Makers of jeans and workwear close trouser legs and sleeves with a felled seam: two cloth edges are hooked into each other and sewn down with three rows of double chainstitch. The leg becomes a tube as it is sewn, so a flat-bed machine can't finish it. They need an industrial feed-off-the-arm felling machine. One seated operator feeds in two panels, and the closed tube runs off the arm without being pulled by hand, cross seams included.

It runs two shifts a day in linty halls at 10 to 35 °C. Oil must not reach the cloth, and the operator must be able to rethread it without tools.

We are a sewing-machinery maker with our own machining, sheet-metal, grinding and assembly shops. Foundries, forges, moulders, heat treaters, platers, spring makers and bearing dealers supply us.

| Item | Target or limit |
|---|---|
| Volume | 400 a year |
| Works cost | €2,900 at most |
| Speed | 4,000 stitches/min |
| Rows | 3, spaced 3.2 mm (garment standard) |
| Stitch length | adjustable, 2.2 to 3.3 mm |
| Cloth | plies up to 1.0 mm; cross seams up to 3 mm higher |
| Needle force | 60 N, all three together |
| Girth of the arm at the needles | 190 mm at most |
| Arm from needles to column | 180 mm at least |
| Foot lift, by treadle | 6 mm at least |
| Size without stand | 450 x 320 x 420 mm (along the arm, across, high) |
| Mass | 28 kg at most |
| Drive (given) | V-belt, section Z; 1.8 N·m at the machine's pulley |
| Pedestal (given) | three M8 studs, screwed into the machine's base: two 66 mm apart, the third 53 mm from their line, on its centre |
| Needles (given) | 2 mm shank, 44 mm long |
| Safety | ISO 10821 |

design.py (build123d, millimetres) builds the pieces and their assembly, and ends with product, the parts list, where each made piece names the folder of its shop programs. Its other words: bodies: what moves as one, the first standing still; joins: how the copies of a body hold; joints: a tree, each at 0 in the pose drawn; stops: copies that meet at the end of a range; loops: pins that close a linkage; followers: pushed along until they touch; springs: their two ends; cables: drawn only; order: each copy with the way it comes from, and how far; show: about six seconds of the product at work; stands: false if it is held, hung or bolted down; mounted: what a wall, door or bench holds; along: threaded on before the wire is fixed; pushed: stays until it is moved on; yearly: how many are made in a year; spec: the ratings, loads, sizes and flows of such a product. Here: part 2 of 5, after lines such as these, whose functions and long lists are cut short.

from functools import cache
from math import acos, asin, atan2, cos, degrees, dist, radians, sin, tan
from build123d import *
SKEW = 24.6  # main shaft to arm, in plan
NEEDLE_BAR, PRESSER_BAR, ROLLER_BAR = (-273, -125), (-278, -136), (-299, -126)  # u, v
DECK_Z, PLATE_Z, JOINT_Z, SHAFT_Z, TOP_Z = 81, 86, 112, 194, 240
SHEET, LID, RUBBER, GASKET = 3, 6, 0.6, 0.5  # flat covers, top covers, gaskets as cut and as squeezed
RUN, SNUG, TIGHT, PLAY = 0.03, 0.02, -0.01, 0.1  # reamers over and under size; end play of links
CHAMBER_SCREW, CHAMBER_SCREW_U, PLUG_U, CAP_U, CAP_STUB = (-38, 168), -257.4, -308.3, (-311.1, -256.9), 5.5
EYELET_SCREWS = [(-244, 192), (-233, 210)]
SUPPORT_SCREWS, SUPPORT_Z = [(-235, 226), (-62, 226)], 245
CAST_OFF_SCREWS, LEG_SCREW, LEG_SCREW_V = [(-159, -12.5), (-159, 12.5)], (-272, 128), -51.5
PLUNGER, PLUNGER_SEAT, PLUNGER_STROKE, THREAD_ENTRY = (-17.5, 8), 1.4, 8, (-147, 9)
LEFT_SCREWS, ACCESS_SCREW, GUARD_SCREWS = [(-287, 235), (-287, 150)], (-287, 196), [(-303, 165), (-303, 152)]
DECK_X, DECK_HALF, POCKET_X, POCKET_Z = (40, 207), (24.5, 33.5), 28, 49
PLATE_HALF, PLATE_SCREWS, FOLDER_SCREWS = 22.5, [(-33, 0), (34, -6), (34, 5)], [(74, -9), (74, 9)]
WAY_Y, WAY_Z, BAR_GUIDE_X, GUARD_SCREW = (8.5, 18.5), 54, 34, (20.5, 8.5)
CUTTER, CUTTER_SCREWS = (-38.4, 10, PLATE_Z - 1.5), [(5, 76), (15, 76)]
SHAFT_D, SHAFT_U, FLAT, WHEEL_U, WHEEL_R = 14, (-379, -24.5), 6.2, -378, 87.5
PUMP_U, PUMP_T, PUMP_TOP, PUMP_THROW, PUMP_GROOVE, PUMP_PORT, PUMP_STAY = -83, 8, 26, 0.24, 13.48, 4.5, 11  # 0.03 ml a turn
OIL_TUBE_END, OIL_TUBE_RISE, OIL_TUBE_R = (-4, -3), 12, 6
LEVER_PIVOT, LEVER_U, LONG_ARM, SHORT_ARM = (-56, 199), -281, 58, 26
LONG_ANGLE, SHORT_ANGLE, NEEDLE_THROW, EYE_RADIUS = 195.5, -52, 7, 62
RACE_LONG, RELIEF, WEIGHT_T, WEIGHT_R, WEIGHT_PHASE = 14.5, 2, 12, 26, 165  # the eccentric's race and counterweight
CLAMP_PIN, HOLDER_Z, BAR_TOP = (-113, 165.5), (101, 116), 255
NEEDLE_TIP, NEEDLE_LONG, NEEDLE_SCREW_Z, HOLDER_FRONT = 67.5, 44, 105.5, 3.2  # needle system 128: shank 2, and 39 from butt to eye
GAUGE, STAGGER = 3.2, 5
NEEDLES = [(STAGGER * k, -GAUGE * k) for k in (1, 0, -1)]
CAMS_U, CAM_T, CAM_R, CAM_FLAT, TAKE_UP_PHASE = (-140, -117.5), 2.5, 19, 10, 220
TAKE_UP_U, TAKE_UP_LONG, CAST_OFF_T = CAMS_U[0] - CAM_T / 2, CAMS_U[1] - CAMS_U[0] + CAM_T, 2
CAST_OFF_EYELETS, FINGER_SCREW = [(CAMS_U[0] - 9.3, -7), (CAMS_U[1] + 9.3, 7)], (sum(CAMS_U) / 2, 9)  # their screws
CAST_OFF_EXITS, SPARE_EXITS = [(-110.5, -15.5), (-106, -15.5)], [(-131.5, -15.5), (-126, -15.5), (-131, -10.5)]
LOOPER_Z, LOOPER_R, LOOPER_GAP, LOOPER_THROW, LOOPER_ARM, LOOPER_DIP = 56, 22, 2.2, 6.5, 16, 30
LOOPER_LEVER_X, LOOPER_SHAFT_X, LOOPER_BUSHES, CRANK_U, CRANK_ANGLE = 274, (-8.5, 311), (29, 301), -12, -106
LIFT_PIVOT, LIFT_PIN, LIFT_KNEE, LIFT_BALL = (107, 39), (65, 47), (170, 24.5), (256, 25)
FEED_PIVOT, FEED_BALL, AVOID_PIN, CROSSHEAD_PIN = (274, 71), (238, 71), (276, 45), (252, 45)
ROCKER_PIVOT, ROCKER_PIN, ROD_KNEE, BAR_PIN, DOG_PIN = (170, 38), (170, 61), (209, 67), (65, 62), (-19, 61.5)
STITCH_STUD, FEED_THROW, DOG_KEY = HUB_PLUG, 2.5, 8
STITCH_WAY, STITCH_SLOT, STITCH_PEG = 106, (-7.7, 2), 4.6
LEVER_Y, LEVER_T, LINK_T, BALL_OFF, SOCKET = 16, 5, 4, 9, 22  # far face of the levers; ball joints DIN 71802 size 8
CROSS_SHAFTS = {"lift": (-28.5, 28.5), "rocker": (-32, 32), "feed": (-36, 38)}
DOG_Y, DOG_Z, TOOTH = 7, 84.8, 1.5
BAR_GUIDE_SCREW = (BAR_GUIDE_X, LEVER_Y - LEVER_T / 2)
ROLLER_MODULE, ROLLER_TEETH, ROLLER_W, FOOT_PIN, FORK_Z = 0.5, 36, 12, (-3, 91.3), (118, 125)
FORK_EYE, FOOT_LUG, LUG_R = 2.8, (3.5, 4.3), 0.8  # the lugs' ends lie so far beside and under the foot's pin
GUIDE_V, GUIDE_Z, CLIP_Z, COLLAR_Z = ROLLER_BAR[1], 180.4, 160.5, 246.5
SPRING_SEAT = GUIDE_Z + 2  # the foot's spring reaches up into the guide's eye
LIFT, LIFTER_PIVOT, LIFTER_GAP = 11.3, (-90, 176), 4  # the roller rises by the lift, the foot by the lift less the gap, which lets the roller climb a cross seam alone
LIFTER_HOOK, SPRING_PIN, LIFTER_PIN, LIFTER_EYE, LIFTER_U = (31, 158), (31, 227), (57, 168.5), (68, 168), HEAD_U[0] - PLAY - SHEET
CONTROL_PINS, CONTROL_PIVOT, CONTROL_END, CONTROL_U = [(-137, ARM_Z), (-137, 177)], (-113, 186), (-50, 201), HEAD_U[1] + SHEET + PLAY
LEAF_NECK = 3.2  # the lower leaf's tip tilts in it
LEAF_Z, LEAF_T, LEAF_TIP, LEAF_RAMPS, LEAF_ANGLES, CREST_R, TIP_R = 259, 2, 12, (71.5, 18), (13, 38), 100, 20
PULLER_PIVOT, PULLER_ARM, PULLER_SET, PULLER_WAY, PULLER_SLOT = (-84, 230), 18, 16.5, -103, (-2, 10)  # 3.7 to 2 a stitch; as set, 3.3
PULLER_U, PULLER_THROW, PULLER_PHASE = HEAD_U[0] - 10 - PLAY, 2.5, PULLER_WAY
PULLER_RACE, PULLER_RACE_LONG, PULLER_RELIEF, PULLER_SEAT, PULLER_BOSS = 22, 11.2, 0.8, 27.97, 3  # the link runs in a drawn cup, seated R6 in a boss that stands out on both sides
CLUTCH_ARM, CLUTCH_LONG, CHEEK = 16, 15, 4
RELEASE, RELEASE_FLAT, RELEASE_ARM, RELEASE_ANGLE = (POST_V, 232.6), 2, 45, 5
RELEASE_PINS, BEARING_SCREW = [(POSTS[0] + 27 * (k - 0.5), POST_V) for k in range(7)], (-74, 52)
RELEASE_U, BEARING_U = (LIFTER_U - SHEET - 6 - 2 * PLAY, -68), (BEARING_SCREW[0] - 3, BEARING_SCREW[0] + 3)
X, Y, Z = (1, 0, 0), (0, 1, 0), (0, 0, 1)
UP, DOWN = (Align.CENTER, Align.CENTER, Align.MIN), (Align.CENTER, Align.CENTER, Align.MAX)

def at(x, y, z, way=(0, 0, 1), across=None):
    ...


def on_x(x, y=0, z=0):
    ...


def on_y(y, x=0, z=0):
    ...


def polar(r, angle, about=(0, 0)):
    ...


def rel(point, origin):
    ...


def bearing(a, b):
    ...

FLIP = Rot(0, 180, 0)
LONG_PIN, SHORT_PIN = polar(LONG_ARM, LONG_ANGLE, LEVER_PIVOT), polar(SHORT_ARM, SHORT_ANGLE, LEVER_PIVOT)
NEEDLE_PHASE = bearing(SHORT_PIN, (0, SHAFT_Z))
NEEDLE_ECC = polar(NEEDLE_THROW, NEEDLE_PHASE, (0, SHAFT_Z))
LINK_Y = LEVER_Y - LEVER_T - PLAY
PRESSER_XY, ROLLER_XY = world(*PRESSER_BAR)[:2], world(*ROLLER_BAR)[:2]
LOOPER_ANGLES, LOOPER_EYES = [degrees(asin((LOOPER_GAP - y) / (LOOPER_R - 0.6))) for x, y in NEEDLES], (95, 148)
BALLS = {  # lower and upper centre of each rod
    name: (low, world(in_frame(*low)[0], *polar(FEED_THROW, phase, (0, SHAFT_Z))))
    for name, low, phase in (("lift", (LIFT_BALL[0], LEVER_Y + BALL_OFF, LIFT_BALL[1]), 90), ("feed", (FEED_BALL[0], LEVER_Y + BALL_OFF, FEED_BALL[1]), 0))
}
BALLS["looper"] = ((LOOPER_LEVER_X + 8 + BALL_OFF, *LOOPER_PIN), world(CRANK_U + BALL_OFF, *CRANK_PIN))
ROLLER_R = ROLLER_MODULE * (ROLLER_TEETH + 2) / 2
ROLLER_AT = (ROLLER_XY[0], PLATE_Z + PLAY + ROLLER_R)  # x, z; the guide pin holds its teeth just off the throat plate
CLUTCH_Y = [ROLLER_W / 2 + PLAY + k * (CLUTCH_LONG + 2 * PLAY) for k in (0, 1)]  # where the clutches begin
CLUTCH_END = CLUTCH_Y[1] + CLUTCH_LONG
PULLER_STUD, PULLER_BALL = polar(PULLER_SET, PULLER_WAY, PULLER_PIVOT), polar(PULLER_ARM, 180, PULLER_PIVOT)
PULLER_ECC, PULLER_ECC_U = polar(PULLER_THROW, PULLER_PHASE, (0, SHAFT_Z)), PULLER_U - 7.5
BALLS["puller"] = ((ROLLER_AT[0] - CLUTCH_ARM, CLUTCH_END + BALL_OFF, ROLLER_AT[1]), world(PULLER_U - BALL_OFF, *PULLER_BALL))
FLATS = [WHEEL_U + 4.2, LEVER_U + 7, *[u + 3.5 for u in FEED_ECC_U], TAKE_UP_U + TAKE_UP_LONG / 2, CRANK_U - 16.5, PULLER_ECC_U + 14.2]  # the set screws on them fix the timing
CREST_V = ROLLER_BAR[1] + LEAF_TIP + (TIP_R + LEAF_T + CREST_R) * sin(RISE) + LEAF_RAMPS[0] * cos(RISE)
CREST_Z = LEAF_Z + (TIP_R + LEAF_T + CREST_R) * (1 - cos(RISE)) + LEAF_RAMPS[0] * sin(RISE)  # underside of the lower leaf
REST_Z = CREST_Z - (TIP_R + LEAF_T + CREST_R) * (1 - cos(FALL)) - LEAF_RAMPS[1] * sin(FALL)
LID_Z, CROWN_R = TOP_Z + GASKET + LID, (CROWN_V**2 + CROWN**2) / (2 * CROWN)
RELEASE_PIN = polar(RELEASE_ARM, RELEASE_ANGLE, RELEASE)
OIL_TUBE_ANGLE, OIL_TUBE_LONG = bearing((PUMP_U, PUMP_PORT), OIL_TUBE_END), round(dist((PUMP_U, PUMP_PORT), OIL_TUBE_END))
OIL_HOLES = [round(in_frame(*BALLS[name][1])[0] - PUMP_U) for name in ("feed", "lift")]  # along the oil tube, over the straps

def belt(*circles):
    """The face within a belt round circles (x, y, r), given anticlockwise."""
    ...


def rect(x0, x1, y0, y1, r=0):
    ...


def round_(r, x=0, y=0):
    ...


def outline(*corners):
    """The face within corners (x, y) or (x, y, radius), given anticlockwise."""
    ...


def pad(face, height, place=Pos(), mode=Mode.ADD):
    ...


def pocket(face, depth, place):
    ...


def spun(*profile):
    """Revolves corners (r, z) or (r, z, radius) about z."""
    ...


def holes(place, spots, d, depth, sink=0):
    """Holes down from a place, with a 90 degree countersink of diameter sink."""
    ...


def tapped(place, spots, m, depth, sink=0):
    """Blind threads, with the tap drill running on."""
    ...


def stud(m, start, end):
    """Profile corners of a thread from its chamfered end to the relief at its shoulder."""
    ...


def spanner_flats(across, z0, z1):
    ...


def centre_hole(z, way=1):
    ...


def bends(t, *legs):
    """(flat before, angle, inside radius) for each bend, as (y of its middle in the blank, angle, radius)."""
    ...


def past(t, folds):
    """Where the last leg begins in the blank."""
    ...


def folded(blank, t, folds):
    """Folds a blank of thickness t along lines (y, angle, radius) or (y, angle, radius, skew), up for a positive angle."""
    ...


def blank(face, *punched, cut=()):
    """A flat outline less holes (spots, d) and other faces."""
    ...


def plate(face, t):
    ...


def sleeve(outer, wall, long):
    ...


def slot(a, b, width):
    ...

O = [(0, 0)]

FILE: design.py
# Main shaft and needle drive
def make_shaft(d, long, grooves=(), groove=(7, 0.95)):
    with BuildPart() as p:
        Cylinder(d / 2, long, align=UP)
        chamfer(p.edges().filter_by(GeomType.CIRCLE), 0.5)
        for z in grooves:
            pad(blank(Face(Wire.make_circle(d)), (O, groove[0])), groove[1], Pos(0, 0, z), Mode.SUBTRACT)
    return p.part


def flats():
    return [on_y(SHAFT_D / 2, 0, u - SHAFT_U[0]) * rect(-7, 7, -3.4, 3.4) for u in FLATS]


PUMP_SPAN = [PUMP_U - SHAFT_U[0] + z for z in (-1.55, 1.55)]  # the pump's eccentric groove

def make_main_shaft():
    with BuildPart() as p:
        add(make_shaft(SHAFT_D, SHAFT_U[1] - SHAFT_U[0]))
        for face in flats():
            extrude(face, SHAFT_D / 2 - FLAT, mode=Mode.SUBTRACT)
        pad(blank(Face(Wire.make_circle(SHAFT_D)), ([(0, -PUMP_THROW)], PUMP_GROOVE)), PUMP_SPAN[1] - PUMP_SPAN[0], Pos(0, 0, PUMP_SPAN[0]), Mode.SUBTRACT)
    return p.part


LEVER_FLAT = on_y(6, 0, LEVER_U - 2 - CAP_U[0] - CAP_STUB - PLAY) * rect(-6, 6, -3.4, 3.4)


def make_lever_shaft():
    with BuildPart() as p:
        add(make_shaft(12, CAP_U[1] - CAP_U[0] - 2 * (CAP_STUB + PLAY)))
        extrude(LEVER_FLAT, 0.7, mode=Mode.SUBTRACT)
    return p.part


LOOPER_FLAT, LOOPER_SET = on_y(4, 0, LOOPER_LEVER_X + 4 - LOOPER_SHAFT_X[0]) * rect(-5, 5, -3.4, 3.4), -81  # for the lever's set screw, and its angle in the lever


def make_looper_shaft():
    with BuildPart() as p:
        add(make_shaft(8, LOOPER_SHAFT_X[1] - LOOPER_SHAFT_X[0]))
        extrude(LOOPER_FLAT, 0.6, mode=Mode.SUBTRACT)
    return p.part


def clip_grooves(name):
    """The y at which each E-clip of a cross shaft begins."""
    near, far = (LEVER_Y + PLAY, LEVER_Y + PLAY + 6) if name == "rocker" else (LEVER_Y - LEVER_T, LEVER_Y)
    return near - 0.95, far + 0.05


def make_cross_shaft(name):
    y0, y1 = CROSS_SHAFTS[name]
    return make_shaft(8, y1 - y0, [y - 0.025 - y0 for y in clip_grooves(name)])


def make_eccentric(d, throw, long, m, screw, *phases):
    """The bore lies on the z axis, the rim's centre on +x; at each phase a tapped hole stands over the shaft's flat."""
    with BuildPart() as p:
        with Locations((throw, 0)):
            Cylinder((d - 0.05) / 2, long, align=UP)
        holes(Pos(0, 0, long), O, SHAFT_D + SNUG, long)
        for phase in phases:
            holes(radial(25, 90 - phase, screw), O, m, 25)
    return p.part


def radial(r, angle, z):
    return at(*polar(r, angle), z, (*polar(1, angle), 0))


def race(throw, d, long, relief, stock):
    """A needle bearing's inner race off the z axis, which ends in a relief for the wheel."""
    with Locations((throw, 0)):
        Cylinder((d + stock) / 2, long - relief, align=UP)
        Cylinder(d / 2 - 0.2, long, align=UP)


def make_needle_eccentric(stock=0):
    """Its rim is the needle bearing's inner race; the weight beside it balances what turns with the shaft."""
    long, screw = RACE_LONG + WEIGHT_T, radial(WEIGHT_R, 90 - NEEDLE_PHASE, 20)
    with BuildPart() as p:
        with BuildSketch(Plane.XY.offset(RACE_LONG)):
            add([round_(14), Rot(0, 0, WEIGHT_PHASE - NEEDLE_PHASE) * (round_(WEIGHT_R) & rect(0, 30, -30, 30))])
            fillet([v for v in vertices() if abs(dist((v.X, v.Y), (0, 0)) - 14) < 0.01 and abs(v.Y) > 1], 5.5)
        extrude(amount=WEIGHT_T)
        race(NEEDLE_THROW, 30, RACE_LONG, RELIEF, stock)
        holes(Pos(0, 0, long), O, SHAFT_D + SNUG, long)
        holes(screw, O, 5.5, 11)
        holes(screw, O, 5, WEIGHT_R)
    return p.part


def make_feed_eccentric():
    return make_eccentric(24, FEED_THROW, 16, 4, 3.5, 0, 90)


BEARING_SEAT = 36.96  # R6, as a drawn cup asks in bronze


def make_needle_rod():
    """The wide eye takes a drawn cup needle bearing; the dipper reaches 6 into the oil."""
    long = dist(SHORT_PIN, NEEDLE_ECC)
    with BuildPart() as p:
        with BuildSketch():
            add([belt((0, 0, 7), (long, 0, 8)), round_(22, long), belt((long, 0, 8), (*polar(34, -90 - NEEDLE_PHASE, (long, 0)), 3))])
            fillet([v for v in vertices() if 10 < v.X < long + 5 and dist((v.X, v.Y), (long, 0)) < 23], 5.2)
        extrude(amount=6)
        holes(Pos(0, 0, 6), O, 8 + RUN, 6)
        pad(round_(21.5, long), -6)
        holes(Pos(0, 0, 6), [(long, 0)], BEARING_SEAT, 12)
    return p.part


EYELET_RADII = (37, 46)


def make_needle_lever():
    """The hub stands out behind the arms."""
    long, short = polar(LONG_ARM, LONG_ANGLE), polar(SHORT_ARM, SHORT_ANGLE)
    with BuildPart() as p:
        with BuildSketch():
            add(belt((0, 0, 7), (*long, 5)))
            add(belt((0, 0, 7), (*short, 6)))
            Circle(10)
            fillet([v for v in vertices() if abs(dist((v.X, v.Y), (0, 0)) - 10) < 0.01 and v.X < 9.99], 3.5)
        extrude(amount=6)
        Cylinder(10, 8, align=DOWN)
        holes(Pos(0, 0, 6), O, 12 + SNUG, 14)
        holes(Pos(0, 0, 6), [long], 4, 6)
        holes(Pos(0, 0, 6), [short], 6, 6)
        holes(Pos(0, 0, 6), [polar(r, LONG_ANGLE) for r in EYELET_RADII], 3, 6)
        holes(radial(11, 90, -2), O, 4, 11)
    return p.part


def make_link(long, d=5.5, t=LINK_T, eye=5):
    with BuildPart() as p:
        pad(slot((0, 0), (long, 0), 2 * eye), t)
        holes(Pos(0, 0, t), [(0, 0), (long, 0)], d + RUN, t)
    return p.part


def make_needle_link():
    return make_link(dist(LONG_PIN, CLAMP_PIN))


def make_bar_clamp():
    lug, face = CLAMP_PIN[0] - NEEDLE_BAR[1], LEVER_U + 6 - NEEDLE_BAR[0]
    with BuildPart() as p:
        pad(outline((-8, -4.7, 6), (9, -4.7, 2), (9, 5.5, 2), (face, 5.5, 1.6), (face, lug + 5, 1), (-8, lug + 5, 1)), 10, Pos(0, 0, -5))
        holes(Pos(0, 0, 5), O, 6 + SNUG, 10)
        holes(on_x(face), [(lug, 0)], 4, 6)
        holes(on_x(9), O, 5, 9)
    return p.part


EYE_REACH = 30

LEVER_EYELET = bends(2, (-4, 90, 3), (EYE_REACH + 3, 180, 3))

def lever_eyelet_blank():
    """Drawn about the needle lever's pivot; beyond its three holes it is turned under."""
    (x0, y0), (x1, y1), x, end = polar(EYELET_RADII[0], LONG_ANGLE), polar(EYELET_RADII[1], LONG_ANGLE), -EYE_RADIUS, past(2, LEVER_EYELET) + 2.5
    face = outline((x0 + 4, y0 - 3, 2), (x0 + 3, y0 + 5, 2), (x + 6, -5.5, 1), (x + 2.7, -5.5, 1), (x + 2.7, end, 2), (x - 2.7, end, 2), (x - 2.7, -9, 2), (x1 - 5, -9, 1), (x1 - 3, y1 - 4.5, 2))
    return blank(face, ([(x0, y0), (x1, y1)], 3.4), ([(x, past(2, LEVER_EYELET[:1]) + EYE_REACH - 3.5 * k) for k in range(3)], 2))


def make_lever_eyelet():
    return folded(lever_eyelet_blank(), 2, LEVER_EYELET)


def make_needle_bar():
    with BuildPart() as p:
        add(make_shaft(6, BAR_TOP - HOLDER_Z[1]))
        tapped(FLIP, O, 4, 13)
        holes(FLIP, O, 4.45, 5)
    return p.part


def holder_steps(x, y):
    """The faces before and behind a needle; the outer ones run out of the rim."""
    span = HOLDER_Z[0] - HOLDER_Z[1], 0
    return {-1: on_y(y - HOLDER_FRONT) * rect(-10, x + STAGGER / 2 + 3 * (x > 0), *span), 1: on_y(y + 2.2) * rect(x - STAGGER / 2 - 3 * (x < 0), 10, *span)}


HOLDER_HALF = 7.5


def make_needle_holder():
    """Stepped from needle to needle, so that all three screws face the door side. The upper holes show that the needles are home; the cross hole takes the torque bar."""
    high, butt = HOLDER_Z[1] - HOLDER_Z[0], NEEDLE_TIP + NEEDLE_LONG
    with BuildPart() as p:
        spun((0, -high), (10, -high), (10, 0), (2.2, 0), (2.2, 4.8), *stud(4, 12, 4.8)[::-1], (0, 12))
        spanner_flats(2 * HOLDER_HALF, -high, 0)
        for x, y in NEEDLES:
            for way, face in holder_steps(x, y).items():
                extrude(face, 14, dir=(0, way, 0), mode=Mode.SUBTRACT)
            holes(on_y(y - HOLDER_FRONT), [(x, NEEDLE_SCREW_Z - HOLDER_Z[1])], 2, 6)
            holes(on_y(y - HOLDER_FRONT), [(x, butt - 1.2 - HOLDER_Z[1])], 1.5, 6)
        holes(on_x(HOLDER_HALF), [(-3.8, -2.2)], 2.1, 3)
        holes(Pos(0, 0, -high) * FLIP, [(-x, y) for x, y in NEEDLES], 2.05, butt - HOLDER_Z[0])
    return p.part


def make_looper_take_up(stock=0):
    """Two thin discs on one hub, with their flats toward +x."""
    bore, hub, long = (SHAFT_D + SNUG - stock) / 2, CAM_FLAT - 0.5, TAKE_UP_LONG
    with BuildPart() as p:
        spun((bore, 0), (CAM_R, 0), (CAM_R, CAM_T), (hub, CAM_T), (hub, long - CAM_T), (CAM_R, long - CAM_T), (CAM_R, long), (bore, long))
        pad(rect(CAM_FLAT, 25, -25, 25), long, mode=Mode.SUBTRACT)
        holes(radial(10, 90 - TAKE_UP_PHASE, long / 2), O, 4, 10)
    return p.part


def make_cast_off_plate():
    side = [(-165, -16, 2), (-153, -16, 1), (-153, -19, 1), (-103, -19, 2)]
    face = outline(*side, *[(u, -v, r) for u, v, r in side[::-1]])
    with BuildPart() as p:
        pad(blank(face, (CAST_OFF_SCREWS, 3.4), (CAST_OFF_EXITS + SPARE_EXITS, 2.5), cut=[rect(u - 2.1, u + 2.1, -16.8, 16.8, 0.5) for u in CAMS_U]), CAST_OFF_T)
        holes(Pos(0, 0, CAST_OFF_T), [*CAST_OFF_EYELETS, FINGER_SCREW], 3, CAST_OFF_T)
    return p.part


EAR_T = 0.8
EAR = bends(EAR_T, (3.2, 90, EAR_T))
EAR_ROOT, EAR_EYE = past(EAR_T, EAR), 2.3  # where an ear begins in its blank, and its eye over that


def cast_off_eyelet_blank():
    """About its screw, as are finger and retainer."""
    s, x = EAR_ROOT, -CAST_OFF_EYELETS[1][1]
    return blank(outline((x - 3.2, -3.2, 1), (3.2, -3.2, 3), (3.2, s + 0.6), (x - 3.2, s + 7, 3.2)), (O, 3.2), ([(x, s + EAR_EYE)], 2.2))


def cast_off_finger_blank():
    s, x = EAR_ROOT, FINGER_SCREW[1]
    return blank(outline((-3.2, -3.2, 3), (3.2, -3.2, 2), (4.5, 0.4, 2), (x + 12.5, 0.4, 1), (x + 12.5, s + 0.3), (x + 9, s + 5.5, 3), (x + 1, s + 0.3), (x + 1, 3), (-3.2, 3, 2)), (O, 3.2))


def retainer_blank():
    """Its arm reaches over the threads, so that a broken one can't wind round the discs."""
    s, x = EAR_ROOT, -FINGER_SCREW[1]
    face = outline((-3.2, -3.2, 3), (3.2, -3.2, 3), (3.2, s + 9, 6), (x - 2, s + 10.6), (x - 2, s + 6.6), (-3.2, s + 6, 2))
    return blank(face + round_(3, x - 2, s + 8.4), (O, 3.2), ([(x - 2, s + 8.4)], 2))


def make_ear(face):
    return folded(face, EAR_T, EAR)


def make_pump_body():
    """It floats on the shaft, and shields the looper threads from the straps' spray."""
    top = at(0, PUMP_TOP, PUMP_T / 2, Y)
    with BuildPart() as p:
        pad(rect(-18, 18, -12, PUMP_TOP, 4), PUMP_T)
        holes(Pos(0, 0, PUMP_T), O, SHAFT_D + 0.05, PUMP_T)
        holes(top, O, 3 + RUN, PUMP_TOP)
        tapped(top, O, 4, 5.5)
        for way in (-1, 1):
            holes(Pos(way * PUMP_PORT, 0) * top, O, 3.05, PUMP_TOP - 2)
        holes(at(18, PUMP_STAY, PUMP_T / 2, X), O, 4.1, 7)
    return p.part


def make_oil_tube():
    """It drips on both straps, and its end on the looper crank's ball joint."""
    with BuildPart() as p:
        with BuildLine() as path:
            FilletPolyline((0, 0, 0), (0, 0, OIL_TUBE_RISE), (OIL_TUBE_LONG, 0, OIL_TUBE_RISE), radius=OIL_TUBE_R)
        with BuildSketch():
            Circle(1.5)
            Circle(1, mode=Mode.SUBTRACT)
        sweep(path=path.line)
        holes(Pos(0, 0, OIL_TUBE_RISE), [(x, 0) for x in OIL_HOLES], 0.6, 2)
    return p.part


# Looper drive
def make_looper_crank():
    with BuildPart() as p:
        spun((7 + SNUG / 2, -20.9), (12, -20.9), (12, -11), (17, -11), (17, 0), (0, 0), (0, -12), (7 + SNUG / 2, -12))
        pocket(rect(PLUNGER[1] - 3.3, PLUNGER[1] + 3.3, 10, 25, 0), 11, Pos())
        tapped(Pos(), [polar(LOOPER_THROW, CRANK_ANGLE)], 5, 8.5)
        holes(radial(13, 90, -16.5), O, 5, 13)
    return p.part


def make_looper_lever():
    with BuildPart() as p:
        pad(belt((0, 0, 7.5), (LOOPER_ARM, 0, 5)), 8)
        holes(Pos(0, 0, 8), O, 8 + SNUG, 8)
        holes(Pos(0, 0, 8), [(LOOPER_ARM, 0)], 5, 8)
        holes(radial(8, LOOPER_SET, 4), O, 4, 8)
    return p.part


LOOPER_POINT, POINT_ANGLE, GROOVE_DEPTH, LOOPER_SCREW = 0.8, 10, 0.4, 85
HEEL, SHANK_T, SHANK_W, SHANK_END = 151, 1.8, 3.6, 7.2  # the shank runs from the heel toward the shaft
SHANK_SCREW = polar(SHANK_END + 0.6, HEEL)


def make_looper():
    """The blade is an arc about the shaft. Its point stands on +y, in the flank that passes the needle, and the thread lies sunk in that flank."""
    r, side, shank = LOOPER_R, degrees(asin(SHANK_W / 2 / LOOPER_R)), slot(polar(SHANK_END, HEEL), polar(13, HEEL), SHANK_W)
    root = [polar(SHANK_W / 2, HEEL + way, polar(10, HEEL)) for way in (90, -90)]
    with BuildPart() as p:
        with BuildSketch():
            with BuildLine():
                ThreePointArc(polar(r - 0.4, 90), polar(r, 100), polar(r, 110))
                ThreePointArc(polar(r, 110), polar(r, 125), polar(r, HEEL + side))
                Polyline(polar(r, HEEL + side), *root, polar(r - 2.4, HEEL - 5.2))
                ThreePointArc(polar(r - 2.4, HEEL - 5.2), polar(r - 2.4, 115), polar(r - 2.2, 95))
                Polyline(polar(r - 2.2, 95), polar(r - 0.7, 90), polar(r - 0.4, 90))
            make_face()
            fillet([vertices().sort_by_distance(polar(radius, a))[0] for radius, a in ((r, HEEL + side), (r - 2.4, HEEL - 5.2))], 1.6)
        extrude(amount=1)
        pad(outline((-LOOPER_POINT / tan(radians(POINT_ANGLE)), 0), (0, 0), (0, LOOPER_POINT)), 6, on_y(r + 1), Mode.SUBTRACT)
        pad(shank, SHANK_T)
        holes(Pos(*SHANK_SCREW) * FLIP, O, 1.7, SHANK_T, 3)
        holes(Pos(0, 0, 1), [polar(r - 1.2, a) for a in LOOPER_EYES], 0.8, 1)  # thread eyes
        groove = [(*polar(r - 1.2, a), 1.5 - GROOVE_DEPTH) for a in (LOOPER_EYES[0] + 5, LOOPER_EYES[1])]
        with Locations(*groove):
            Sphere(0.5, mode=Mode.SUBTRACT)
        revolve(Plane(groove[0], z_dir=(*polar(1, LOOPER_EYES[0] + 95), 0)) * Face(Wire.make_circle(0.48)), Axis.Z, LOOPER_EYES[1] - LOOPER_EYES[0] - 5, mode=Mode.SUBTRACT)
    return p.part


def make_looper_holder():
    """A groove in its face takes the looper's shank."""
    with BuildPart() as p:
        pad(belt((0, 0, 6.5), (*polar(4, LOOPER_SCREW), 4), (*polar(SHANK_END - 0.2, HEEL), 4)), 4.8)
        pad(slot(polar(SHANK_END, HEEL), polar(15, HEEL), SHANK_W + 0.04), SHANK_T, mode=Mode.SUBTRACT)
        holes(Pos(0, 0, 4.8), O, 8 + SNUG, 4.8)
        holes(Pos(0, 0, 4.8), [SHANK_SCREW], 1.6, 4.8)
        holes(radial(9, LOOPER_SCREW, 2.4), O, 3, 9)
    return p.part


GUARD_Z = (68, 72, 74.8)  # underside of the comb, its top, and the top of its pads


def make_needle_guard():
    """A pad stands 0.05 behind each needle, under the looper's blade; the foot's wide hole lets it be set."""
    (under, top, pads), foot, end = GUARD_Z, POCKET_Z + 3, GUARD_SCREW[0] + 3.5
    with BuildPart() as p:
        with BuildSketch(Plane.XY.offset(under)):
            add(rect(NEEDLES[2][0] - 2, 9, 5.5, 10))
            for x, y in NEEDLES:
                add(rect(x - 2, x - 0.6, y - 1, 10))
            fillet([v for v in vertices() if abs(v.Y - 5.5) < 0.01 and v.X < 8], 1.6)
        extrude(amount=top - under)
        for x, y in NEEDLES:
            pad(rect(x - 2, x - 0.6, y - 1, y + 1), pads - top, Pos(0, 0, top))
        pad(outline((12, POCKET_Z), (end, POCKET_Z), (end, foot), (15, foot, 2.6), (15, top, 2), (9, top), (9, under), (12, under, 2.6)), 4.5, on_y(10))
        pad(rect(12, end, 5.5, 11.5), 3, Pos(0, 0, POCKET_Z))
        holes(Pos(0, 0, foot), [GUARD_SCREW], 3.8, 3)
    return p.part


def make_crosshead():
    drop = CROSSHEAD_PIN[1] - LOOPER_Z
    half = LINK_Y - LINK_T - PLAY
    with BuildPart() as p:
        pad(outline((-half, drop - 5, 2), (half, drop - 5, 2), (half, half, 6), (-half, half, 6)), 12, Pos(0, 0, -6))
        holes(Pos(0, 0, 6), O, 8 + RUN, 12)
        tapped(at(half, drop, 0, (1, 0, 0)), O, 4, 7.5)
    return p.part


def make_collar():
    with BuildPart() as p:
        spun((4 + SNUG / 2, 0), (7.5, 0), (7.5, 8), (4 + SNUG / 2, 8))
        holes(radial(7.5, 0, 4), O, 4, 7.5)
    return p.part


def make_avoid_link():
    return make_link(dist(AVOID_PIN, CROSSHEAD_PIN))


# Feed
def make_strap():
    with BuildPart() as p:
        with BuildSketch():
            Circle(15.5)
            add(rect(0, 30, -5, 5))
            fillet([v for v in vertices() if 10 < v.X < 15], 4)
        extrude(amount=4, both=True)
        holes(Pos(0, 0, 4), O, 24, 8)
        tapped(on_x(30), O, 5, 11.5)
        holes(on_x(-16) * FLIP, O, 3, 5)  # oil hole
    return p.part


def rod_length(name):
    """Each end is screwed 9 deep."""
    return round(dist(*BALLS[name]) - (SOCKET - 9) - (21 if name in ("lift", "feed") else SOCKET - 9))


def make_rod(name):
    return make_shaft(5, rod_length(name))


def lever(pivot, hub, *arms):
    """An outline about its pivot; each arm is a chain of circles."""
    with BuildSketch() as s:
        for arm in arms:
            chain = [(0, 0, hub), *[(*rel(c, pivot), c[2]) for c in arm]]
            for a, b in zip(chain, chain[1:]):
                add(belt(a, b))
    return s.sketch


def make_lever_bush():
    return sleeve(10.04, (10.04 - 8.05) / 2, LEVER_T)


def make_lift_lever():
    with BuildPart() as p:
        pad(lever(LIFT_PIVOT, 8, [(*LIFT_PIN, 5.5)], [(*LIFT_KNEE, 5.5), (*LIFT_BALL, 6)]), LEVER_T)
        for spot, d in ((LIFT_PIVOT, 10), (LIFT_PIN, 5 - RUN), (LIFT_BALL, 5)):
            holes(Pos(0, 0, LEVER_T), [rel(spot, LIFT_PIVOT)], d, LEVER_T)
    return p.part


def make_feed_lever():
    """The stud's place in the slot sets the stitch length."""
    ends = [polar(s, STITCH_WAY, STITCH_STUD) for s in (STITCH_SLOT[0] + 0.1, STITCH_SLOT[1] + STITCH_PEG - 0.1)]
    with BuildPart() as p:
        face = lever(FEED_PIVOT, 8.5, [(*FEED_BALL, 6)], [(*end, 6.5) for end in ends], [(*AVOID_PIN, 5.5)])
        pad(blank(face, cut=[slot(*[rel(end, FEED_PIVOT) for end in ends], 4.2)]), LEVER_T)
        for spot, d in ((FEED_PIVOT, 10), (AVOID_PIN, 4), (FEED_BALL, 5)):
            holes(Pos(0, 0, LEVER_T), [rel(spot, FEED_PIVOT)], d, LEVER_T)
    return p.part


def make_stitch_stud():
    with BuildPart() as p:
        spun((0, -12.7), *stud(4, -12.7, -4.2)[:2], (2, -4.2), (3.25 - RUN / 2, -4.2), (3.25 - RUN / 2, 0), (5, 0), (5, 2.4), (0, 2.4))
        pocket(rect(-6, 6, -0.8, 0.8), 1.2, Pos(0, 0, 2.4))
    return p.part


def make_stitch_nut():
    """Its peg runs in the slot, so that a driver through the plug's hole alone sets the stitch."""
    with BuildPart() as p:
        pad(belt((0, 0, 4), (STITCH_PEG, 0, 3)), 3.5)
        with Locations((STITCH_PEG, 0, 3.5)):
            Cylinder(2, 2.5, align=UP)
        holes(Pos(0, 0, 3.5), O, 4, 3.5)
    return p.part


def make_feed_rod():
    with BuildPart() as p:
        face = lever(ROCKER_PIN, 5.5, [(*ROD_KNEE, 3.5)]) + Pos(*rel(ROD_KNEE, ROCKER_PIN)) * lever(ROD_KNEE, 3.5, [(*STITCH_STUD, 4)])
        pad(face, LINK_T)
        with Locations(rel(STITCH_STUD, ROCKER_PIN)):
            Cylinder(6, LINK_T, align=UP)
        holes(Pos(0, 0, LINK_T), O, 5.5 + RUN, LINK_T)
        holes(Pos(0, 0, LINK_T), [rel(STITCH_STUD, ROCKER_PIN)], 6.5, LINK_T)
    return p.part


def make_rocker():
    with BuildPart() as p:
        pad(lever(ROCKER_PIVOT, 7.5, [(*ROCKER_PIN, 5.5)]), 6)
        holes(Pos(0, 0, 6), O, 10, 6)
        holes(Pos(0, 0, 6), [rel(ROCKER_PIN, ROCKER_PIVOT)], 4, 6)
    return p.part


def make_feed_bar():
    key = (DOG_PIN[0], DOG_PIN[1] + DOG_KEY)
    with BuildPart() as p:
        pad(lever(ROCKER_PIN, 6.5, [(*BAR_PIN, 6), (*DOG_PIN, 4.5), (*key, 4.4)]), LEVER_T)
        holes(Pos(0, 0, LEVER_T), [rel(key, ROCKER_PIN)], 4 + TIGHT, LEVER_T)
        holes(Pos(0, 0, LEVER_T), O, 5.5 + RUN, LEVER_T)
        holes(Pos(0, 0, LEVER_T), [rel(BAR_PIN, ROCKER_PIN)], 5 - RUN, LEVER_T)
        holes(Pos(0, 0, LEVER_T), [rel(DOG_PIN, ROCKER_PIN)], 4, LEVER_T)
    return p.part


def make_lift_link():
    return make_link(dist(LIFT_PIN, BAR_PIN), 5)


LINK_CLIP = LEVER_T + LINK_T + 2 * PLAY


def make_link_pin():
    """Pressed into lever or bar; the link is slipped on in the arm, and clipped from above."""
    return make_shaft(5, LINK_CLIP + 2.2, [LINK_CLIP - 0.025], (4, 0.75))


def make_bar_guide():
    """It hangs from the throat plate, keeps the dog in the middle of its slots, and shuts the way against lint."""
    (y0, y1), near, far = WAY_Y, LEVER_Y - LEVER_T - RUN, LEVER_Y + RUN
    with BuildPart() as p:
        pad(rect(y0 + RUN, y1 - RUN, WAY_Z + 0.2, DECK_Z), 10, on_x(BAR_GUIDE_X - 5))
        pad(rect(near, far, WAY_Z - 5, 70.5, 1.6), 10, on_x(BAR_GUIDE_X - 5), Mode.SUBTRACT)
        tapped(Pos(0, 0, DECK_Z), [BAR_GUIDE_SCREW], 3, 6)
    return p.part


DOG_TEETH = [-15.5 + TOOTH * k for k in range(19)]


def dog_body():
    """Two rows on a bridge, with a slotted shank for setting their height; a pin in the slot keeps them level."""
    x, z, face = *DOG_PIN, LEVER_Y - LEVER_T
    with BuildPart() as p:
        side = outline((x - 5, z - 5.5, 2), (x + 5, z - 5.5, 2), (x + 5, 80.3, 2.6), (13, 80.3), (13, DOG_Z), (-17, DOG_Z), (-17, 80.8), (x - 5, 80.8, 1))
        pad(side, face + DOG_Y + 1.25, on_y(face))
        pocket(rect(-30, -8, 50, 75), face + DOG_Y - 2.75, on_y(-DOG_Y - 1.25))
        pad(rect(-30, 20, 79.5, 90), face - DOG_Y - 1.25, on_y(face), Mode.SUBTRACT)
        pocket(rect(-22, 20, 1.25 - DOG_Y, DOG_Y - 1.25), 4, Pos(0, 0, DOG_Z))
        pocket(rect(x + 5, 20, 1.25 - DOG_Y, DOG_Y - 1.25), 12, Pos(0, 0, DOG_Z))
        pad(slot((x, z - 0.75), (x, z + DOG_KEY + 0.75), 4.1), 5, on_y(face), Mode.SUBTRACT)
    return p.part


def make_feed_dog():
    with BuildPart() as p:
        add(dog_body())
        with BuildSketch(Plane.XZ):
            with Locations(*[(tooth, DOG_Z) for tooth in DOG_TEETH]):
                RegularPolygon(0.6, 4)  # vee teeth for a chamfer mill
        extrude(amount=12, both=True, mode=Mode.SUBTRACT)
    return p.part


def make_throat_plate():
    t = PLATE_Z - DECK_Z
    with BuildPart() as p:
        pad(rect(-38, DECK_X[0] - 0.2, -PLATE_HALF, PLATE_HALF, 3), t)
        pocket(rect(27, 50, -30, 30), 1.5, Pos(0, 0, t))
        pad(rect(-28, 19, -12, 14, 3.5), 2.6, mode=Mode.SUBTRACT)
        for y in (-DOG_Y, DOG_Y):
            pocket(slot((-19.5, y), (15.5, y), 3), t, Pos(0, 0, t))
        for x, y in NEEDLES:
            pocket(slot((x - 2, y), (x + 0.5, y), 1.8), t, Pos(0, 0, t))
        holes(Pos(0, 0, t), PLATE_SCREWS[:1], 3.4, t, 5.6)
        holes(Pos(0, 0, t - 1.5), [*PLATE_SCREWS[1:], BAR_GUIDE_SCREW], 3.4, t, 5.6)
    return p.part


CHAIN_CUTTER, CUTTER_EDGE, CUTTER_BEVEL = bends(1, (0, -90, 1.5)), (2.5, -2.2), 30


def chain_cutter_blank():
    (half, edge), leg = CUTTER_EDGE, past(1, CHAIN_CUTTER) + CUTTER[2] - 1.5 - CUTTER_SCREWS[0][1]
    return blank(rect(-9, 9, -5.5, leg + 4, 3), ([(CUTTER[1] - y, leg) for y, z in CUTTER_SCREWS], 3.4), cut=[rect(-half, half, -9, edge)])

def make_chain_cutter():
    """The chain is pulled down into the notch, whose horns keep fingers off the edge."""
    half, edge = CUTTER_EDGE
    with BuildPart() as p:
        add(folded(chain_cutter_blank(), 1, CHAIN_CUTTER))
        pad(outline((edge, 0), (edge + 1 / tan(radians(CUTTER_BEVEL)), 1), (edge, 1)), 2 * half, on_x(-half), Mode.SUBTRACT)
    return p.part


# Presser and roller
FORK_FLAT = on_y(-3) * rect(-6, 6, 2, 6)  # for the fork's set screw


def make_presser_bar():
    with BuildPart() as p:
        add(make_shaft(6, BAR_TOP - FORK_Z[0], [CLIP_Z - FORK_Z[0] - 0.025], (5, 0.75)))
        extrude(FORK_FLAT, -0.5, mode=Mode.SUBTRACT)
    return p.part


def make_presser_fork():
    """Two slim arms curve down from a clamp block."""
    (x, y), (z0, z1), (px, pz) = PRESSER_XY, FORK_Z, FOOT_PIN
    with BuildPart() as p:
        side = outline((x - 4.7, z1 - 3), (-17, z0 + 0.5, 9), (-17, pz - FORK_EYE, 10), (px + 5.3, pz - FORK_EYE, 1), (px + 5.3, pz + FORK_EYE, 4), (-13.2, pz + FORK_EYE, 9), (-13.2, z0, 4), (x + 1, z0), (x + 1, z1 - 3))
        pad(side, 23, on_y(11.5))
        pad(rect(-30, 10, -9, 9), z0 - 80, Pos(0, 0, 80), Mode.SUBTRACT)
        pad(outline((-11.5, y + 5.3, 2.6), (5, y + 5.3), (5, 20), (-11.5, 20)), 15, Pos(0, 0, z0 - 3), Mode.SUBTRACT)
        pad(rect(x - 4.7, x + 5.5, -13.5, y + 5.3), z1 - z0, Pos(0, 0, z0))
        holes(Pos(0, 0, z1), [PRESSER_XY], 6 + SNUG, z1 - z0 + 3)
        holes(on_y(-13.5), [(x, (z0 + z1) / 2)], 3, 4)
        holes(on_y(-11.5), [FOOT_PIN], 3, 23)
    return p.part


FOOT_SLOTS = [Pos(0, 0, PLATE_Z) * slot((x - 1.2, y), (x + 1.2, y), 2.6) for x, y in NEEDLES]  # they clear the needles as the foot tips


def make_presser_foot():
    px, pz = FOOT_PIN
    with BuildPart() as p:
        side = outline((-14, PLATE_Z + 1), (-12, PLATE_Z), (13, PLATE_Z, 9), (20.5, 100), (19, 100.8), (11.5, PLATE_Z + 2.5, 6.5),
                       (px + 3.5, PLATE_Z + 2.5, 2.6), (px + 3.5, pz + 2.5, 1.5), (px - 3.5, pz + 2.5, 1.5), (px - 3.5, PLATE_Z + 2.5, 2.6), (-14, PLATE_Z + 2.5))
        pad(side, 17, on_y(8.5))
        pad(slot(*[(px + way * FOOT_LUG[0], pz - FOOT_LUG[1]) for way in (-1, 1)], 2 * LUG_R), 24, on_y(12))  # stops against the fork
        pad(rect(-12, 6, -5.5, 5.5), 6, Pos(0, 0, PLATE_Z + 2.5), Mode.SUBTRACT)
        for face in FOOT_SLOTS:
            pad(face, 3, mode=Mode.SUBTRACT)
        holes(on_y(-8.5), [FOOT_PIN], 2.1, 17)
    return p.part


SOCKET_Z, SOCKET_SCREW_Z = (14.5, 24.5), 19.5  # over the roller's axis


def make_roller_bar():
    """Built on the floor's z. The leaves bear on its shoulder; a screw holds the roller's frame, a pin the guide."""
    low, seat = ROLLER_AT[1] + SOCKET_Z[0], LEAF_Z + LEAF_NECK
    with BuildPart() as p:
        spun((0, low), (3.5, low), (4, low + 0.5), (4, LEAF_Z), (2.75, LEAF_Z), (2.75, seat), *stud(4, seat + 12, seat)[::-1], (0, seat + 12))
        holes(radial(5, 180, ROLLER_AT[1] + SOCKET_SCREW_Z), O, 3, 10)
        holes(radial(5, 180 - SKEW, GUIDE_Z), O, 4 + SNUG, 10)
    return p.part


def make_roller_frame():
    """About the roller's axis. The near cheek takes a bush, the far one the clutch that holds the roller between strokes."""
    gap, y, (floor, top) = CLUTCH_Y[0], ROLLER_XY[1], SOCKET_Z
    near, far = -gap - CHEEK, gap + CLUTCH_LONG
    with BuildPart() as p:
        pad(outline((near, -7), (far, -7), (far, 9, 3), (y + 6.4, 13, 3), (y + 6.4, top, 1), (y - 6.4, top, 1), (y - 6.4, 17, 2.6), (near, 17, 6)), 12.8, on_x(-6.4))
        pad(rect(-gap, gap, -12, 13, 2.6), 12.8, on_x(-6.4), Mode.SUBTRACT)
        pad(slot((0, 0), (0, 40), 12.8), 60, on_y(30), Mode.INTERSECT)
        holes(on_y(near), O, 10, far - near)
        holes(Pos(0, y, top), O, 8 + SNUG, top - floor)
        holes(on_x(0), [(y, SOCKET_SCREW_Z)], 3.1, 6.4)
    return p.part


def make_roller():
    root = ROLLER_R - 2.25 * ROLLER_MODULE
    with BuildPart() as p:
        with BuildSketch():
            Circle(ROLLER_R)
            with PolarLocations(0, ROLLER_TEETH, 180 / ROLLER_TEETH):
                add(outline((root, -0.2), (ROLLER_R, -0.63), (ROLLER_R + 1, 0), (ROLLER_R, 0.63), (root, 0.2)), mode=Mode.SUBTRACT)
        extrude(amount=ROLLER_W)
        holes(Pos(0, 0, ROLLER_W), O, 6 + SNUG, ROLLER_W)
        holes(radial(10, 180, ROLLER_W / 2), O, 4, 10)
    return p.part


ROLLER_SHAFT_Y = (-CLUTCH_Y[0] - CHEEK - 1.5, CLUTCH_END + 2.3)
ROLLER_FLAT = at(-2.5, 0, ROLLER_SHAFT_Y[1], X, Y) * rect(-5, 5, -3, 3)


def make_roller_shaft(stock=0):
    """Built from its far end; it is the race of both clutches."""
    long = ROLLER_SHAFT_Y[1] - ROLLER_SHAFT_Y[0]
    with BuildPart() as p:
        add(make_shaft(6 + stock, long, [1.475], (5, 0.75)))
        pocket(rect(-4, 4, -0.8, 0.8), 1.2, Pos(0, 0, long))
        extrude(ROLLER_FLAT, -1, mode=Mode.SUBTRACT)
    return p.part


def make_clutch_lever():
    with BuildPart() as p:
        pad(belt((0, 0, 7.2), (-CLUTCH_ARM, 0, 4.5)), LEVER_T)
        Cylinder(7.2, CLUTCH_LONG, align=UP)
        holes(Pos(0, 0, CLUTCH_LONG), O, 10, CLUTCH_LONG)
        holes(Pos(0, 0, LEVER_T), [(-CLUTCH_ARM, 0)], 5, LEVER_T)
    return p.part


def make_puller_eccentric(stock=0):
    """Its rim is the needle bearing's inner race; the set screw stands in the collar."""
    long = PULLER_RACE_LONG + 6
    with BuildPart() as p:
        race(PULLER_THROW, PULLER_RACE, PULLER_RACE_LONG, PULLER_RELIEF, stock)
        pad(round_(14, PULLER_THROW), 6, Pos(0, 0, PULLER_RACE_LONG))
        holes(Pos(0, 0, long), O, SHAFT_D + SNUG, long)
        holes(radial(25, 90 - PULLER_PHASE, FLATS[6] - PULLER_ECC_U), O, 4, 25)
    return p.part


def make_puller_link():
    long = dist(PULLER_STUD, PULLER_ECC)
    with BuildPart() as p:
        with BuildSketch():
            add([belt((0, 0, 4), (long, 0, 6)), round_(6), round_(17.5, long)])
            fillet([v for v in vertices() if 0 < v.X < long and abs(v.Y) > 1], 4)
        extrude(amount=LINK_T)
        holes(Pos(0, 0, LINK_T), O, 6.5, LINK_T)
        pad(round_(17, long), LINK_T + 2 * PULLER_BOSS, Pos(0, 0, -PULLER_BOSS))
        holes(Pos(0, 0, LINK_T + PULLER_BOSS), [(long, 0)], PULLER_SEAT, LINK_T + 2 * PULLER_BOSS)
        holes(Pos(long, 0) * radial(18, 90 - bearing(PULLER_STUD, PULLER_ECC), LINK_T / 2), O, 2, 5)  # oil hole
    return p.part


def make_puller_crank():
    """The stud's place in the slot matches the roller's step to the stitch."""
    ends = [polar(PULLER_SET + s, PULLER_WAY) for s in (PULLER_SLOT[0] + 0.1, PULLER_SLOT[1] + STITCH_PEG - 0.1)]
    with BuildPart() as p:
        pad(blank(lever((0, 0), 9, [(-PULLER_ARM, 0, 5.5)], [(*ends[1], 6.5)]), cut=[slot(*ends, 4.2)]), LEVER_T)
        holes(Pos(0, 0, LEVER_T), O, 12, LEVER_T)
        holes(Pos(0, 0, LEVER_T), [(-PULLER_ARM, 0)], 5, LEVER_T)
    return p.part


def make_roller_guide():
    """Its eye slides on the presser bar, bears on the foot's spring, and picks up the controller arm when the roller is lifted."""
    eye = rel(PRESSER_BAR, ROLLER_BAR)
    with BuildPart() as p:
        pad(belt((0, 0, 6.5), (*eye, 5.6)), 8)
        holes(Pos(0, 0, 8), O, 8 + SNUG, 8)
        holes(Pos(0, 0, 8), [eye], 6.1, 8)
        pad(round_(4.6, *eye), SPRING_SEAT - GUIDE_Z + 4, mode=Mode.SUBTRACT)
        holes(on_x(20), [(0, 4)], 4 + TIGHT, 30)
    return p.part


def make_bar_collar(d):
    """It keeps its bar from dropping when the throat plate is off; the screw stands in its ear."""
    with BuildPart() as p:
        with BuildSketch():
            add([round_(d / 2 + 2.5), rect(0, d / 2 + 6.5, -2.8, 2.8, 1)])
            fillet([v for v in vertices() if 1 < v.X < d / 2 + 2.5], 1.5)
        extrude(amount=5)
        holes(Pos(0, 0, 5), O, d + SNUG, 5)
        holes(radial(d / 2 + 6.5, 0, 2.5), O, 3, 8)
    return p.part


def make_lifter():
    """Its finger lies open under the guide pin, so that the roller rises on the cloth without opening the tensions."""
    v, z = rel((GUIDE_V, GUIDE_Z), LIFTER_PIVOT)
    with BuildPart() as p:
        face = lever(LIFTER_PIVOT, 10, [(GUIDE_V - 1.5, LIFTER_PIVOT[1] - 3, 7)], [(*LIFTER_HOOK, 6.5), (*LIFTER_PIN, 6), (*LIFTER_EYE, 5.5)])
        pad(blank(face, ([rel(LIFTER_EYE, LIFTER_PIVOT)], 5.5), ([rel(LIFTER_HOOK, LIFTER_PIVOT)], 3), cut=[rect(v - 15, v + 6, z - 2, z + 15, 3)]), SHEET)
        holes(Pos(0, 0, SHEET), O, 7 + RUN, SHEET)
        holes(Pos(0, 0, SHEET), [rel(LIFTER_PIN, LIFTER_PIVOT)], 5, SHEET)
    return p.part


def make_release_link():
    return make_link(dist(LIFTER_PIN, RELEASE_PIN), 7, SHEET, 6.5)


def make_release_arm():
    with BuildPart() as p:
        pad(belt((0, 0, 8), (RELEASE_ARM, 0, 6)), 6)
        holes(Pos(0, 0, 6), O, 8 + SNUG, 6)
        holes(Pos(0, 0, 6), [(RELEASE_ARM, 0)], 5, 6)
        holes(radial(8.5, 90 - RELEASE_ANGLE, 3), O, 4, 8.5)
    return p.part


RELEASE_CLIPS = (BEARING_U[0] - 0.95, BEARING_U[1] + 0.05)
RELEASE_FACE = on_y(4) * rect(-9, 9, RELEASE_PINS[0][0] - 3 - RELEASE_U[0], RELEASE_PINS[-1][0] + 2.7 - RELEASE_U[0])
RELEASE_SEAT = on_y(4) * rect(-9, 9, -6, 6)  # for the arm's set screw


def make_release_shaft():
    with BuildPart() as p:
        add(make_shaft(8, RELEASE_U[1] - RELEASE_U[0], [u - 0.025 - RELEASE_U[0] for u in RELEASE_CLIPS]))
        extrude(RELEASE_FACE, 4 - RELEASE_FLAT, mode=Mode.SUBTRACT)
        extrude(RELEASE_SEAT, 0.6, mode=Mode.SUBTRACT)
    return p.part


def make_release_bearing():
    """Drawn about the shaft; it hangs under the tension support."""
    v, top = rel((BEARING_SCREW[1], SUPPORT_Z - 4), RELEASE)
    with BuildPart() as p:
        pad(outline((-6, -8, 4), (v + 4, -8, 4), (v + 4, top), (-6, top)), 6)
        holes(Pos(0, 0, 6), O, 8 + RUN, 6)
        tapped(at(v, top, 3, Y), O, 4, 6)
    return p.part


def make_controller_arm():
    """Clamped on the presser bar; its tail slides on the roller bar, and keeps the foot from turning."""
    reach, pin = CONTROL_U + SHEET + PLAY - PRESSER_BAR[0], CONTROL_PINS[0][0] - PRESSER_BAR[1]
    with BuildPart() as p:
        pad(outline((-4, -6, 5), (reach, -6), (reach, pin + 4.5), (8, pin + 4.5, 4), (4, 5, 4), (-3.5, 5, 4), (-22.5, 19, 5.5), (-30, 7.5, 5.5)), 12, Pos(0, 0, -6))
        holes(Pos(0, 0, 6), [rel(ROLLER_BAR, PRESSER_BAR)], 8.05, 12)
        holes(Pos(0, 0, 6), O, 6 + SNUG, 12)
        tapped(on_x(reach), [(pin, 0)], 5, 8.5)
        holes(on_y(-6), [(0, -3), (0, 3)], 3, 6)
    return p.part


def make_controller_link():
    """The upper screw clamps it to the arm; the lever's screw turns in the lower eye, which has 1.5 of play for the lever's arc."""
    long = dist(*CONTROL_PINS)
    with BuildPart() as p:
        with BuildSketch():
            add([round_(6.3), round_(6.8, long + 0.5, -0.7), rect(0, long, -3.2, 2.6)])
            fillet([v for v in vertices() if 1 < v.X < long - 1 and abs(v.Y) > 1], 2)
            add([round_(2.65), rect(long - 3.7, long + 4.8, -5.3, 3.8, 3.6)], mode=Mode.SUBTRACT)
        extrude(amount=SHEET)
    return p.part


def make_controller_lever():
    """As the foot climbs a seam, its eyelet dips and draws extra thread from the tensions."""
    with BuildPart() as p:
        pad(lever(CONTROL_PIVOT, 7, [(*CONTROL_PINS[1], 5.5)], [(-76, 191, 3.5), (*CONTROL_END, 4)]), SHEET)
        for spot, d in ((CONTROL_PIVOT, 7 + RUN), (CONTROL_PINS[1], 5), (CONTROL_END, 3)):
            holes(Pos(0, 0, SHEET), [rel(spot, CONTROL_PIVOT)], d, SHEET)
    return p.part


def leaf_folds(k):
    """Leaf k lies k thicknesses above the lowest."""
    (rise, fall), step = LEAF_ANGLES, k * LEAF_T
    return bends(LEAF_T, (LEAF_TIP, rise, TIP_R - step), (LEAF_RAMPS[0], -rise - fall, CREST_R + step), (LEAF_RAMPS[1], fall, TIP_R - step))


def leaf_blank(k):
    folds = leaf_folds(k)
    end, start = past(LEAF_T, folds) + 9, 8 if k else -9
    face = outline((-6.5, start, 3), (6.5, start, 3), (6.5, 20), (9, 60), (9, end + 7, 6), (-9, end + 7, 6), (-9, 60), (-6.5, 20))
    return blank(face, ([(0, end)], 5.5), cut=[] if k else [slot((0, -2), (0, 2), 6)])


def make_leaf(k):
    with BuildPart() as p:
        add(folded(leaf_blank(k), LEAF_T, leaf_folds(k)))
        holes(Pos(0, CREST_V - ROLLER_BAR[1], 40), O, 7, 40)
    return p.part


SPRING_PLATE = bends(LEAF_T, (0, -20, CREST_R + 2 * LEAF_T))


def spring_plate_blank():
    return rect(-9, 9, -8, past(LEAF_T, SPRING_PLATE) + 8, 5)


def make_spring_plate():
    with BuildPart() as p:
        add(folded(spring_plate_blank(), LEAF_T, SPRING_PLATE))
        holes(Pos(0, 0, -SPRING_PLATE[0][2]) * Rot(-10, 0, 0) * Pos(0, 0, SPRING_PLATE[0][2] + 5), O, 7, 10)
    return p.part


def make_front_rest():
    with BuildPart() as p:
        pad(outline((-5.7, 0), (5.7, 0), (5.7, 17.5, 5.5), (-5.7, 17.5, 5.5)), 7, on_x(-3.5))
        pad(rect(-2.6, 2.6, 4, 15, 2.1), 7, on_x(-3.5), Mode.SUBTRACT)
        holes(FLIP, O, 4, 6)
    return p.part


def make_rear_rest():
    """."""
    high = REST_Z - TOP_Z
    with BuildPart() as p:
        spun((0, -6.5), *stud(5, -6.5, 0), (5, 0), (5, high), (2.5, high), (2.5, high + 7), (0, high + 7))
        pocket(rect(-3, 3, -0.8, 0.8), 1.5, Pos(0, 0, high + 7))
    return p.part


def make_regulating_screw():
    top = CREST_Z + 3 * LEAF_T + 8 - LID_Z
    with BuildPart() as p:
        spun((0, -LID), *stud(6, -LID, 0), (7, 0), (7, 17, 2.5), (3, 17), *stud(6, top, 0)[1::-1], *centre_hole(top))
        spanner_flats(11, 0, 17)
    return p.part


def make_regulating_nut():
    with BuildPart() as p:
        spun((3, 0), (6, 0), (6, 5), (9, 5), (9, 9), (3, 9))
    return p.part


def make_guard():
    u, z = GUARD_SCREWS[0]
    face = outline((u - 6, z + 6, 5), (u - 6, 140, 12), (-286, 108, 1), (-283, 110, 1), (u + 6, 144, 12), (u + 6, z + 6, 5))
    return plate(blank(face, (GUARD_SCREWS, 3.2)), 2.5)


# Thread path
def eyelet_blank(face, folds, t, screws, long, cut=()):
    """A strip whose last leg has three thread holes."""
    return blank(face, *screws, ([(0, past(t, folds) + long - 2.6 - 3.2 * k) for k in range(3)], 1.8), cut=cut)


UPPER_EYELET, LOWER_EYELET = bends(1.5, (52, -30, 3), (10, 120, 1.5)), bends(1.5, (30, 90, 1.5))
CONTROLLER_EYELET, SMALL_EYELET = bends(1.5, (15, 90, 2.5)), bends(1, (7, 90, 1))


def upper_eyelet_blank():
    end, tab = past(1.5, UPPER_EYELET) + 13, rel(*EYELET_SCREWS[::-1])
    face = outline((-6, -9, 2), (6, -9, 2), (6, tab[1] - 10, 1), (17, tab[1] - 10, 2), (17, tab[1] + 10, 2), (6, tab[1] + 10, 1), (6, end, 2), (-6, end, 2))
    return eyelet_blank(face, UPPER_EYELET, 1.5, [([(0, 0), tab], 4.5)], 13)


def make_upper_eyelet():
    return folded(upper_eyelet_blank(), 1.5, UPPER_EYELET)


def lower_eyelet_blank():
    return eyelet_blank(rect(-5, 5, -7, past(1.5, LOWER_EYELET) + 13, 3), LOWER_EYELET, 1.5, [], 13, [slot((0, 0), (0, 22), 4.5)])


def make_lower_eyelet():
    return folded(lower_eyelet_blank(), 1.5, LOWER_EYELET)


def controller_eyelet_blank():
    return eyelet_blank(rect(-3.5, 3.5, -4, past(1.5, CONTROLLER_EYELET) + 12, 2), CONTROLLER_EYELET, 1.5, [], 12, [slot((0, 0), (0, 6), 3.4)])


def make_controller_eyelet():
    return folded(controller_eyelet_blank(), 1.5, CONTROLLER_EYELET)


def arm_eyelet_blank():
    return blank(rect(-6, 6, -5, past(1, SMALL_EYELET) + 5, 1.5), (O, 3.4), ([(3.5 * k, past(1, SMALL_EYELET) + 2.8) for k in (-1, 0, 1)], 1.8))


def make_arm_eyelet():
    return folded(arm_eyelet_blank(), 1, SMALL_EYELET)


NEEDLE_TAKE_UP, FINGER_V, FINGER_Z = bends(1.5, (0, 90, 1.5)), -109.5, (202, 207)
